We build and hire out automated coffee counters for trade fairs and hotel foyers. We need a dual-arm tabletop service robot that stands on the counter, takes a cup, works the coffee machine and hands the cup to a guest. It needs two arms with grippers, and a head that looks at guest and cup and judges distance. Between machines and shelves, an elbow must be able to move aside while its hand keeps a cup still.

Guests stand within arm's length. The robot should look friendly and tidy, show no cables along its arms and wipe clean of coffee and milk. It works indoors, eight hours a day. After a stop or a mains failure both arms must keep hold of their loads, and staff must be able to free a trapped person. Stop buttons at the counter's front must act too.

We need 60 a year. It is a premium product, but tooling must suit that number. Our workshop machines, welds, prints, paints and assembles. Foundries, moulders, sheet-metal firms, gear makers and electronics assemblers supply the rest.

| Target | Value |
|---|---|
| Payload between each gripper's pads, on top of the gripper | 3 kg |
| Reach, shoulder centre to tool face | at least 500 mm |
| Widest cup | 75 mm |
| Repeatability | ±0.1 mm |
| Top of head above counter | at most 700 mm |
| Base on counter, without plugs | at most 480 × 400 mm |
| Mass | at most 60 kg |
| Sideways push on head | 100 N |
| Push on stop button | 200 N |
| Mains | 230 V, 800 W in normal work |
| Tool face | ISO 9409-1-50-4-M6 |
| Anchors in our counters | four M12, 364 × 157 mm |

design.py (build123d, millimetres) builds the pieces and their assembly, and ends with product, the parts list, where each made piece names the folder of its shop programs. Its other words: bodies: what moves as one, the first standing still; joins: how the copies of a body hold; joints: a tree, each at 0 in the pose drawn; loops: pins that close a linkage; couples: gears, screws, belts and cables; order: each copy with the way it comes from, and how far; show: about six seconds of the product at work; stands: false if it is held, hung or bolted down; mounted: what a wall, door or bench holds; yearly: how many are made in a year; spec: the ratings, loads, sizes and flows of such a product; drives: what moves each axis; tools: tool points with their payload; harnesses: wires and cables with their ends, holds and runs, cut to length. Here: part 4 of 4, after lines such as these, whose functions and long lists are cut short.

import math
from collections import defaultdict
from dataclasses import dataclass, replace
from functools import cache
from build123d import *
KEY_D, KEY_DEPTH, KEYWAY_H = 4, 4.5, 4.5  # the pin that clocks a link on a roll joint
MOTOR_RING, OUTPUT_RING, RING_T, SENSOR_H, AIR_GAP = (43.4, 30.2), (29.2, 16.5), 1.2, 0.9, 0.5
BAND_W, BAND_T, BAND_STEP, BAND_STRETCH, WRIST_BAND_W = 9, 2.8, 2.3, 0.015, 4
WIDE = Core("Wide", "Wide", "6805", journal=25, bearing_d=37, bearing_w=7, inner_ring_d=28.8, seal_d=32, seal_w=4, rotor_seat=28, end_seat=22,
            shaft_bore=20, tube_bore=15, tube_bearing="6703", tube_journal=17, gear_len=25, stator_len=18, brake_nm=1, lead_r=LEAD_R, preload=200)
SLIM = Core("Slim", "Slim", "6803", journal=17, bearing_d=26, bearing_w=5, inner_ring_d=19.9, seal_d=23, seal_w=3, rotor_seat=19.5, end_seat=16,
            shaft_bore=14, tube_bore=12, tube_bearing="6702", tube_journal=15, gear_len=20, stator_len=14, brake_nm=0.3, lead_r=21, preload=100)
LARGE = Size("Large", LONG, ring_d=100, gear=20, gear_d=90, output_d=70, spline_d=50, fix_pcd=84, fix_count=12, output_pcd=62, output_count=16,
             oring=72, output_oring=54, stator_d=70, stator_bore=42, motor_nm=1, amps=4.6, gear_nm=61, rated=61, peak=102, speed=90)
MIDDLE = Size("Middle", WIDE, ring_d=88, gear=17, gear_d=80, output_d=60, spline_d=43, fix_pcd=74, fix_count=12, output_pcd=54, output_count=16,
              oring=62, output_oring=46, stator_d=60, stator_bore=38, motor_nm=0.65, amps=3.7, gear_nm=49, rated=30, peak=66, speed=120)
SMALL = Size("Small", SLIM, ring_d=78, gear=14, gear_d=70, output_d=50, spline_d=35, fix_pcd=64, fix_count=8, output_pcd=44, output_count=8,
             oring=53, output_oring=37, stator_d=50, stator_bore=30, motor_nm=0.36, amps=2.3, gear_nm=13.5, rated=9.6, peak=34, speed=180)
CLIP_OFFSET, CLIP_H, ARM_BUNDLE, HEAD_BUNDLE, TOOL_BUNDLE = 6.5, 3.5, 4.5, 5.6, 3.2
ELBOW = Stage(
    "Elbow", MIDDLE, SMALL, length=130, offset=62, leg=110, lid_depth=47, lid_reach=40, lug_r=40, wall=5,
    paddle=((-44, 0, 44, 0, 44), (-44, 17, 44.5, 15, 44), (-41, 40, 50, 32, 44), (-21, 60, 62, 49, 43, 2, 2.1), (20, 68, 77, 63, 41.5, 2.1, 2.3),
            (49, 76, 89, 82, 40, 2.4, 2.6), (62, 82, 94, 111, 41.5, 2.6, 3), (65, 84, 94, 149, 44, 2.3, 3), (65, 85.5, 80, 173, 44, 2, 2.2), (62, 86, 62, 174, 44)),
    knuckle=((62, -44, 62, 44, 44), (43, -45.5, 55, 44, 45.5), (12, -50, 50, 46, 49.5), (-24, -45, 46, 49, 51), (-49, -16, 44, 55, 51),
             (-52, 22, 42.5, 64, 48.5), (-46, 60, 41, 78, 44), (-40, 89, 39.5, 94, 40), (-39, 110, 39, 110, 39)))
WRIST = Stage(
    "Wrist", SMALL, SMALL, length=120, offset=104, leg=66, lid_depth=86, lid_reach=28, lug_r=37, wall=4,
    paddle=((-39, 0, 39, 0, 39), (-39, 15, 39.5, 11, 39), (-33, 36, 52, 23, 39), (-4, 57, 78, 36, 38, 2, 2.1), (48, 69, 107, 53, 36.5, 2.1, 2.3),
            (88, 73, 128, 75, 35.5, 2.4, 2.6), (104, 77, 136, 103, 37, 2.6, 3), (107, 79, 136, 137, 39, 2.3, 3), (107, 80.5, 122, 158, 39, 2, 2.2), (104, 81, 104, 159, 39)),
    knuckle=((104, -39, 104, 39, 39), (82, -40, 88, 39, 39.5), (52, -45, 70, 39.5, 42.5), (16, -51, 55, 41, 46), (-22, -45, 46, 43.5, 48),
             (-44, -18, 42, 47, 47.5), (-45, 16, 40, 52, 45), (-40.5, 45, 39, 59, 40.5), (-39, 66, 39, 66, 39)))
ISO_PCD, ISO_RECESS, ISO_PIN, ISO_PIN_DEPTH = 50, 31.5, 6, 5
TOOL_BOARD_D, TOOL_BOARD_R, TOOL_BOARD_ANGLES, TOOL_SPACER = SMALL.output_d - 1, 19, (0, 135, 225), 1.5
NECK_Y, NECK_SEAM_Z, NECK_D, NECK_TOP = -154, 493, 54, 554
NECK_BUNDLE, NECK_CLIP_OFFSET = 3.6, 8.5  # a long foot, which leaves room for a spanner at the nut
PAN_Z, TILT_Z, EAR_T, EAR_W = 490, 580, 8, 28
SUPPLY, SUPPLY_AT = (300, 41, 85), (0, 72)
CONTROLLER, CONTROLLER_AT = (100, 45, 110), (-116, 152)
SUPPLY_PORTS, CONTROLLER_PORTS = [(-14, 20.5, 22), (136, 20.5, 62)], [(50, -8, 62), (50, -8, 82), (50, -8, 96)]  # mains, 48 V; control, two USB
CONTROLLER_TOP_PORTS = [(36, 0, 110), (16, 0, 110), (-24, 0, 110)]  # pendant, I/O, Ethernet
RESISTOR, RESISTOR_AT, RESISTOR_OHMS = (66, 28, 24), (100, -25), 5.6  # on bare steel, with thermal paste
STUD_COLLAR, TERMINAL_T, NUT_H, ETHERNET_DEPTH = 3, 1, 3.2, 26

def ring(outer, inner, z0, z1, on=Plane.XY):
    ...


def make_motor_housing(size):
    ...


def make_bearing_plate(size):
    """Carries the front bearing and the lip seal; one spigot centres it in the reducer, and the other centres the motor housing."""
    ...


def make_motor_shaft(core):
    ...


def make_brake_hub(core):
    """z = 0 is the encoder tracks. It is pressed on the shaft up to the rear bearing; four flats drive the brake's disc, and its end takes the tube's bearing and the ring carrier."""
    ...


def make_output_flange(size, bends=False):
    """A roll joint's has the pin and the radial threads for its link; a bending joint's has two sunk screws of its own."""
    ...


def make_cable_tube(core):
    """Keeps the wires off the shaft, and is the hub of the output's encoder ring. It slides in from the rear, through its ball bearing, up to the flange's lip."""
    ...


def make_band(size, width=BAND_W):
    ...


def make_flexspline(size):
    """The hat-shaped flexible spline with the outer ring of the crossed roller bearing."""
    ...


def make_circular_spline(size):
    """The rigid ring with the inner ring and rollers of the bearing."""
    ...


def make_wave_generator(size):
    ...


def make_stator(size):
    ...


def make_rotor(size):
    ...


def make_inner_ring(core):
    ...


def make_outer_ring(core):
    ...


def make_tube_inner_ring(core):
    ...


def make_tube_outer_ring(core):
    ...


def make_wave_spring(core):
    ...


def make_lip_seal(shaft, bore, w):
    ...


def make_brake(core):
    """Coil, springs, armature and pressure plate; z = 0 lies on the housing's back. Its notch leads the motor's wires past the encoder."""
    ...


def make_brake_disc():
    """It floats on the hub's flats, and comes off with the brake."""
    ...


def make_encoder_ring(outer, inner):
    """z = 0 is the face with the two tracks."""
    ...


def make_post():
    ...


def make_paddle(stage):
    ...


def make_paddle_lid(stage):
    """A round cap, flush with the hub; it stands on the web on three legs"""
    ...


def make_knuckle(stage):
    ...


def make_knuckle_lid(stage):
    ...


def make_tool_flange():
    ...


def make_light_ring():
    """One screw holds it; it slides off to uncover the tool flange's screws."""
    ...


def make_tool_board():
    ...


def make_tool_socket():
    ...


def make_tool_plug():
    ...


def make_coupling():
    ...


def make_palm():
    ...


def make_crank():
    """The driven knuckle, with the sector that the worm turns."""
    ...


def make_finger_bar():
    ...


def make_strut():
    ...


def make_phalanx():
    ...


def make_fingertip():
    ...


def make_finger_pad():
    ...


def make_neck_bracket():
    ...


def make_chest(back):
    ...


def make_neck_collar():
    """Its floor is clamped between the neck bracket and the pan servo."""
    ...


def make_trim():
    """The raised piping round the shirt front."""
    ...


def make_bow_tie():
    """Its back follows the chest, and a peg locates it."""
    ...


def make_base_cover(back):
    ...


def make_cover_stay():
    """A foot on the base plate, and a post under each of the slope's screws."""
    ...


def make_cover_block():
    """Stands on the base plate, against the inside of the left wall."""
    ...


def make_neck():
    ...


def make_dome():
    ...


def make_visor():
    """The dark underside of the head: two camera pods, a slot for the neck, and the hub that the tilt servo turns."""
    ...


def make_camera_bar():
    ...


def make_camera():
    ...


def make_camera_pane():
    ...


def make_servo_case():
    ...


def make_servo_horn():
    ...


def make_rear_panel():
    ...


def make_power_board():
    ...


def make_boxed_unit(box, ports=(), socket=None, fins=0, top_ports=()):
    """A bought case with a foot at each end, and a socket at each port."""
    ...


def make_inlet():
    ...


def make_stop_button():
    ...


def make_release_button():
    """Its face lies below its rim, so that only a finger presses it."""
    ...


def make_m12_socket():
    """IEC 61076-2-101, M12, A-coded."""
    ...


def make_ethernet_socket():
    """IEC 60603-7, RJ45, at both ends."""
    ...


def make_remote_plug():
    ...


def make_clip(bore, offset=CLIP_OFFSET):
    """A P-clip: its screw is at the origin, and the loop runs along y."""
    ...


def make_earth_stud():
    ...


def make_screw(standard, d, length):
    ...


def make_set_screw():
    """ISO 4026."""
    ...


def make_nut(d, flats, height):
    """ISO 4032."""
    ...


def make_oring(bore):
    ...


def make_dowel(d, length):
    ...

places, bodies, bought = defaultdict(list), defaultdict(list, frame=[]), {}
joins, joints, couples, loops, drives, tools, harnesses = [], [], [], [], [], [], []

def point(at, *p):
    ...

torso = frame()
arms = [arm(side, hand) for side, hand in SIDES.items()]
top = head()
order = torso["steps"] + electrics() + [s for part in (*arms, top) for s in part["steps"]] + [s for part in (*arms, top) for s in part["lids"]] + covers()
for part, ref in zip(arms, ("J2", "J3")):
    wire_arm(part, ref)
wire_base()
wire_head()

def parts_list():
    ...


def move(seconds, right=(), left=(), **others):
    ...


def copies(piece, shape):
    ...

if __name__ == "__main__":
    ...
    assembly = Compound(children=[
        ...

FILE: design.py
        *copies("Elbow paddle", make_paddle(ELBOW)),  # Elbow paddle
        *copies("Elbow knuckle", make_knuckle(ELBOW)),  # Elbow knuckle
        *copies("Middle band", make_band(MIDDLE)),  # Middle band
        *copies("Small motor housing", make_motor_housing(SMALL)),  # Small motor housing
        *copies("Small bearing plate", make_bearing_plate(SMALL)),  # Small bearing plate
        *copies("Small output flange", make_output_flange(SMALL)),  # Small output flange
        *copies("Small bend flange", make_output_flange(SMALL, bends=True)),  # Small bend flange
        *copies("Slim motor shaft", make_motor_shaft(SLIM)),  # Slim motor shaft
        *copies("Slim cable tube", make_cable_tube(SLIM)),  # Slim cable tube
        *copies("Slim brake hub", make_brake_hub(SLIM)),  # Slim brake hub
        *copies("Elbow paddle lid", make_paddle_lid(ELBOW)),  # Elbow paddle lid
        *copies("Elbow knuckle lid", make_knuckle_lid(ELBOW)),  # Elbow knuckle lid
        *copies("Wrist paddle", make_paddle(WRIST)),  # Wrist paddle
        *copies("Wrist knuckle", make_knuckle(WRIST)),  # Wrist knuckle
        *copies("Small band", make_band(SMALL)),  # Small band
        *copies("Narrow band", make_band(SMALL, WRIST_BAND_W)),  # Narrow band
        *copies("Wrist paddle lid", make_paddle_lid(WRIST)),  # Wrist paddle lid
        *copies("Wrist knuckle lid", make_knuckle_lid(WRIST)),  # Wrist knuckle lid
        *copies("Tool flange", make_tool_flange()),  # Tool flange
        *copies("Light ring", make_light_ring()),  # Light ring
        *copies("Tool board", make_tool_board()),  # Tool board
        *copies("Fingertip", make_fingertip()),  # Fingertip
        *copies("Finger pad", make_finger_pad()),  # Finger pad
        *copies("Visor", make_visor()),  # Visor
        *copies("Head dome", make_dome()),  # Head dome
        *copies("Camera pane", make_camera_pane()),  # Camera pane
        *copies("Neck bracket", make_neck_bracket()),  # Neck bracket
        *copies("Neck collar", make_neck_collar()),  # Neck collar
        *copies("Neck", make_neck()),  # Neck
        *copies("Camera bar", make_camera_bar()),  # Camera bar
        *copies("Power board", make_power_board()),  # Power board
        *copies("Rear panel", make_rear_panel()),  # Rear panel
        *copies("Chest back", make_chest(back=True)),  # Chest back
        *copies("Chest front", make_chest(back=False)),  # Chest front
        *copies("Chest trim", make_trim()),  # Chest trim
        *copies("Bow tie", make_bow_tie()),  # Bow tie
        *copies("Cover block", make_cover_block()),  # Cover block
        *copies("Cover stay", make_cover_stay()),  # Cover stay
        *copies("Base cover", make_base_cover(back=True)),  # Base cover
        *copies("Pedestal cover", make_base_cover(back=False)),  # Pedestal cover
        *copies("Arm cable clip", make_clip(ARM_BUNDLE)),  # Arm cable clip
        *copies("Head cable clip", make_clip(HEAD_BUNDLE)),  # Head cable clip
        *copies("Neck cable clip", make_clip(NECK_BUNDLE, NECK_CLIP_OFFSET)),  # Neck cable clip
        *copies("Insert M4", ring(5, 4, -8, 0)),  # Insert M4
        *copies("Large stator", make_stator(LARGE)),  # Large stator
        *copies("Large flexspline", make_flexspline(LARGE)),  # Large flexspline
        *copies("Large rotor", make_rotor(LARGE)),  # Large rotor
        *copies("Large wave generator", make_wave_generator(LARGE)),  # Large wave generator
        *copies("Large circular spline", make_circular_spline(LARGE)),  # Large circular spline
        *copies("Wide bearing inner ring", make_inner_ring(WIDE)),  # Wide bearing inner ring
        *copies("Wide bearing outer ring", make_outer_ring(WIDE)),  # Wide bearing outer ring
        *copies("Wide wave spring", make_wave_spring(WIDE)),  # Wide wave spring
        *copies("Wide lip seal", make_lip_seal(WIDE.journal, WIDE.seal_d, WIDE.seal_w)),  # Wide lip seal
        *copies("Wide output seal", make_lip_seal(WIDE.end_seat, WIDE.nose_seal_d, WIDE.seal_w)),  # Wide output seal
        *copies("Wide tube bearing inner ring", make_tube_inner_ring(WIDE)),  # Wide tube bearing inner ring
        *copies("Wide tube bearing outer ring", make_tube_outer_ring(WIDE)),  # Wide tube bearing outer ring
        *copies("Wide brake", make_brake(WIDE)),  # Wide brake
        *copies("Wide brake disc", make_brake_disc()),  # Wide brake disc
        *copies("Motor encoder ring", make_encoder_ring(*MOTOR_RING)),  # Motor encoder ring
        *copies("Output encoder ring", make_encoder_ring(*OUTPUT_RING)),  # Output encoder ring
        *copies("Large O-ring", make_oring(LARGE.oring)),  # Large O-ring
        *copies("Large output O-ring", make_oring(LARGE.output_oring)),  # Large output O-ring
        *copies("Dowel 3x12", make_dowel(3, 12)),  # Dowel 3x12
        *copies("Board post", make_post()),  # Board post
        *copies("Dowel 3x18", make_dowel(3, 18)),  # Dowel 3x18
        *copies("Dowel 4x8", make_dowel(KEY_D, 8)),  # Dowel 4x8
        *copies("Middle stator", make_stator(MIDDLE)),  # Middle stator
        *copies("Middle flexspline", make_flexspline(MIDDLE)),  # Middle flexspline
        *copies("Middle rotor", make_rotor(MIDDLE)),  # Middle rotor
        *copies("Middle wave generator", make_wave_generator(MIDDLE)),  # Middle wave generator
        *copies("Middle circular spline", make_circular_spline(MIDDLE)),  # Middle circular spline
        *copies("Middle O-ring", make_oring(MIDDLE.oring)),  # Middle O-ring
        *copies("Middle output O-ring", make_oring(MIDDLE.output_oring)),  # Middle output O-ring
        *copies("Small stator", make_stator(SMALL)),  # Small stator
        *copies("Small flexspline", make_flexspline(SMALL)),  # Small flexspline
        *copies("Small rotor", make_rotor(SMALL)),  # Small rotor
        *copies("Small wave generator", make_wave_generator(SMALL)),  # Small wave generator
        *copies("Small circular spline", make_circular_spline(SMALL)),  # Small circular spline
        *copies("Slim bearing inner ring", make_inner_ring(SLIM)),  # Slim bearing inner ring
        *copies("Slim bearing outer ring", make_outer_ring(SLIM)),  # Slim bearing outer ring
        *copies("Slim wave spring", make_wave_spring(SLIM)),  # Slim wave spring
        *copies("Slim lip seal", make_lip_seal(SLIM.journal, SLIM.seal_d, SLIM.seal_w)),  # Slim lip seal
        *copies("Slim output seal", make_lip_seal(SLIM.end_seat, SLIM.nose_seal_d, SLIM.seal_w)),  # Slim output seal
        *copies("Slim tube bearing inner ring", make_tube_inner_ring(SLIM)),  # Slim tube bearing inner ring
        *copies("Slim tube bearing outer ring", make_tube_outer_ring(SLIM)),  # Slim tube bearing outer ring
        *copies("Slim brake", make_brake(SLIM)),  # Slim brake
        *copies("Slim brake disc", make_brake_disc()),  # Slim brake disc
        *copies("Small O-ring", make_oring(SMALL.oring)),  # Small O-ring
        *copies("Small output O-ring", make_oring(SMALL.output_oring)),  # Small output O-ring
        *copies("Tool socket", make_tool_socket()),  # Tool socket
        *copies("Tool plug", make_tool_plug()),  # Tool plug
        *copies("Board spacer", ring(5, 2.7, 0, TOOL_SPACER)),  # Board spacer
        *copies("Gripper coupling", make_coupling()),  # Gripper coupling
        *copies("Dowel 6x10", make_dowel(6, 10)),  # Dowel 6x10
        *copies("Gripper palm", make_palm()),  # Gripper palm
        *copies("Gripper crank", make_crank()),  # Gripper crank
        *copies("Gripper finger", make_finger_bar()),  # Gripper finger
        *copies("Gripper strut", make_strut()),  # Gripper strut
        *copies("Gripper phalanx", make_phalanx()),  # Gripper phalanx
        *copies("Servo case", make_servo_case()),  # Servo case
        *copies("Servo horn", make_servo_horn()),  # Servo horn
        *copies("Insert M3", ring(4, 3, -5, 0)),  # Insert M3
        *copies("Camera", make_camera()),  # Camera
        *copies("Power supply", make_boxed_unit(SUPPLY, SUPPLY_PORTS, (26, 1, 10))),  # Power supply
        *copies("Controller", make_boxed_unit(CONTROLLER, CONTROLLER_PORTS, (10, 23, 6), fins=13, top_ports=CONTROLLER_TOP_PORTS)),  # Controller
        *copies("Braking resistor", make_boxed_unit(RESISTOR)),  # Braking resistor
        *copies("Mains inlet", make_inlet()),  # Mains inlet
        *copies("Stop button", make_stop_button()),  # Stop button
        *copies("Stop button nut", ring(28, 22, -6, 0)),  # Stop button nut
        *copies("Remote stop socket", make_m12_socket()),  # Remote stop socket
        *copies("Pendant socket", make_m12_socket()),  # Pendant socket
        *copies("IO socket", make_m12_socket()),  # IO socket
        *copies("Ethernet socket", make_ethernet_socket()),  # Ethernet socket
        *copies("Ethernet socket nut", ring(28, 22, -6, 0)),  # Ethernet socket nut
        *copies("Remote stop plug", make_remote_plug()),  # Remote stop plug
        *copies("Release button", make_release_button()),  # Release button
        *copies("Panel nut", ring(16, 12, -3, 0)),  # Panel nut
        *copies("Nut M3", make_nut(3, 5.5, 2.4)),  # Nut M3
        *copies("Nut M4", make_nut(4, 7, NUT_H)),  # Nut M4
        *copies("Earth stud", make_earth_stud()),  # Earth stud
        *copies("Cap screw M8x16", make_screw("ISO4762", 8, 16)),  # Cap screw M8x16
        *copies("Cap screw M8x20", make_screw("ISO4762", 8, 20)),  # Cap screw M8x20
        *copies("Cap screw M6x16", make_screw("ISO4762", 6, 16)),  # Cap screw M6x16
        *copies("Button screw M3x6", make_screw("ISO7380", 3, 6)),  # Button screw M3x6
        *copies("Cap screw M4x16", make_screw("ISO4762", 4, 16)),  # Cap screw M4x16
        *copies("Cap screw M3x16", make_screw("ISO4762", 3, 16)),  # Cap screw M3x16
        *copies("Cap screw M2.5x6", make_screw("ISO4762", 2.5, 6)),  # Cap screw M2.5x6
        *copies("Cap screw M3x30", make_screw("ISO4762", 3, 30)),  # Cap screw M3x30
        *copies("Cap screw M3x20", make_screw("ISO4762", 3, 20)),  # Cap screw M3x20
        *copies("Button screw M3x8", make_screw("ISO7380", 3, 8)),  # Button screw M3x8
        *copies("Cap screw M3x25", make_screw("ISO4762", 3, 25)),  # Cap screw M3x25
        *copies("Cap screw M3x12", make_screw("ISO4762", 3, 12)),  # Cap screw M3x12
        *copies("Cap screw M6x12", make_screw("ISO4762", 6, 12)),  # Cap screw M6x12
        *copies("Cap screw M2.5x8", make_screw("ISO4762", 2.5, 8)),  # Cap screw M2.5x8
        *copies("Cap screw M2.5x12", make_screw("ISO4762", 2.5, 12)),  # Cap screw M2.5x12
        *copies("Set screw M2.5x3", make_set_screw()),  # Set screw M2.5x3
        *copies("Button screw M3x16", make_screw("ISO7380", 3, 16)),  # Button screw M3x16
        *copies("Button screw M3x10", make_screw("ISO7380", 3, 10)),  # Button screw M3x10
        *copies("Button screw M3x12", make_screw("ISO7380", 3, 12)),  # Button screw M3x12
        *copies("Cap screw M2x6", make_screw("ISO4762", 2, 6)),  # Cap screw M2x6
        *copies("Cap screw M4x10", make_screw("ISO4762", 4, 10)),  # Cap screw M4x10
        *copies("Button screw M4x12", make_screw("ISO7380", 4, 12)),  # Button screw M4x12
        *copies("Button screw M4x10", make_screw("ISO7380", 4, 10)),  # Button screw M4x10
        *copies("Cap screw M4x12", make_screw("ISO4762", 4, 12)),  # Cap screw M4x12
    ])

product = {
    "name": "Dual-arm tabletop service robot",
    "yearly": 60,
    "pieces": parts_list(),
    "bodies": dict(bodies), "joins": joins, "joints": joints, "couples": couples, "loops": loops, "drives": drives, "tools": tools,
    "harnesses": harnesses,
    "order": order,
    "stands": False, "mounted": ["Base plate-1"],
    "spec": {"grams": 52000, "volts": 230, "watts": 800,
             "mates": [["Tool flange-1", f"PCD {ISO_PCD}"]],
             "loads": [{"on": "Head dome-1", "newtons": 100, "way": [1, 0, 0], "at": [0, NECK_Y, TILT_Z]},  # a push on the head, and a slap on the stop button
                       {"on": "Stop button-1", "newtons": 200, "way": [0, -1, 0], "at": point(places["Stop button"][0], 0, 0, 22)}]},
    "show": [
        move(0.8, (1, 2, -16, -29, -6, 23, 3), (8, 6, 23, 8, 5, -22, -4), right_grip=15, left_grip=15, head_pan=-35),
        move(0.5, right_grip=-5, left_grip=-10),
        move(1, (14, 16, -53, -10, -13, 7, 10), (-13, -20, 50, -16, -1, 6, -7), left_grip=-30, head_pan=0),
        move(1.4, (39, 11, -25, -25, -20, -15, 7), (-85, -25, 0, 10, 40, 30, -170), left_grip=15, head_pan=-15, head_tilt=-40),
        move(0.7, (), (-85, -25, -25, 10, -30, -30, -170), right_grip=15, head_pan=20),
        move(1.6, (0,) * 7, (0,) * 7, right_grip=0, left_grip=0, head_pan=0, head_tilt=0),
    ],
}
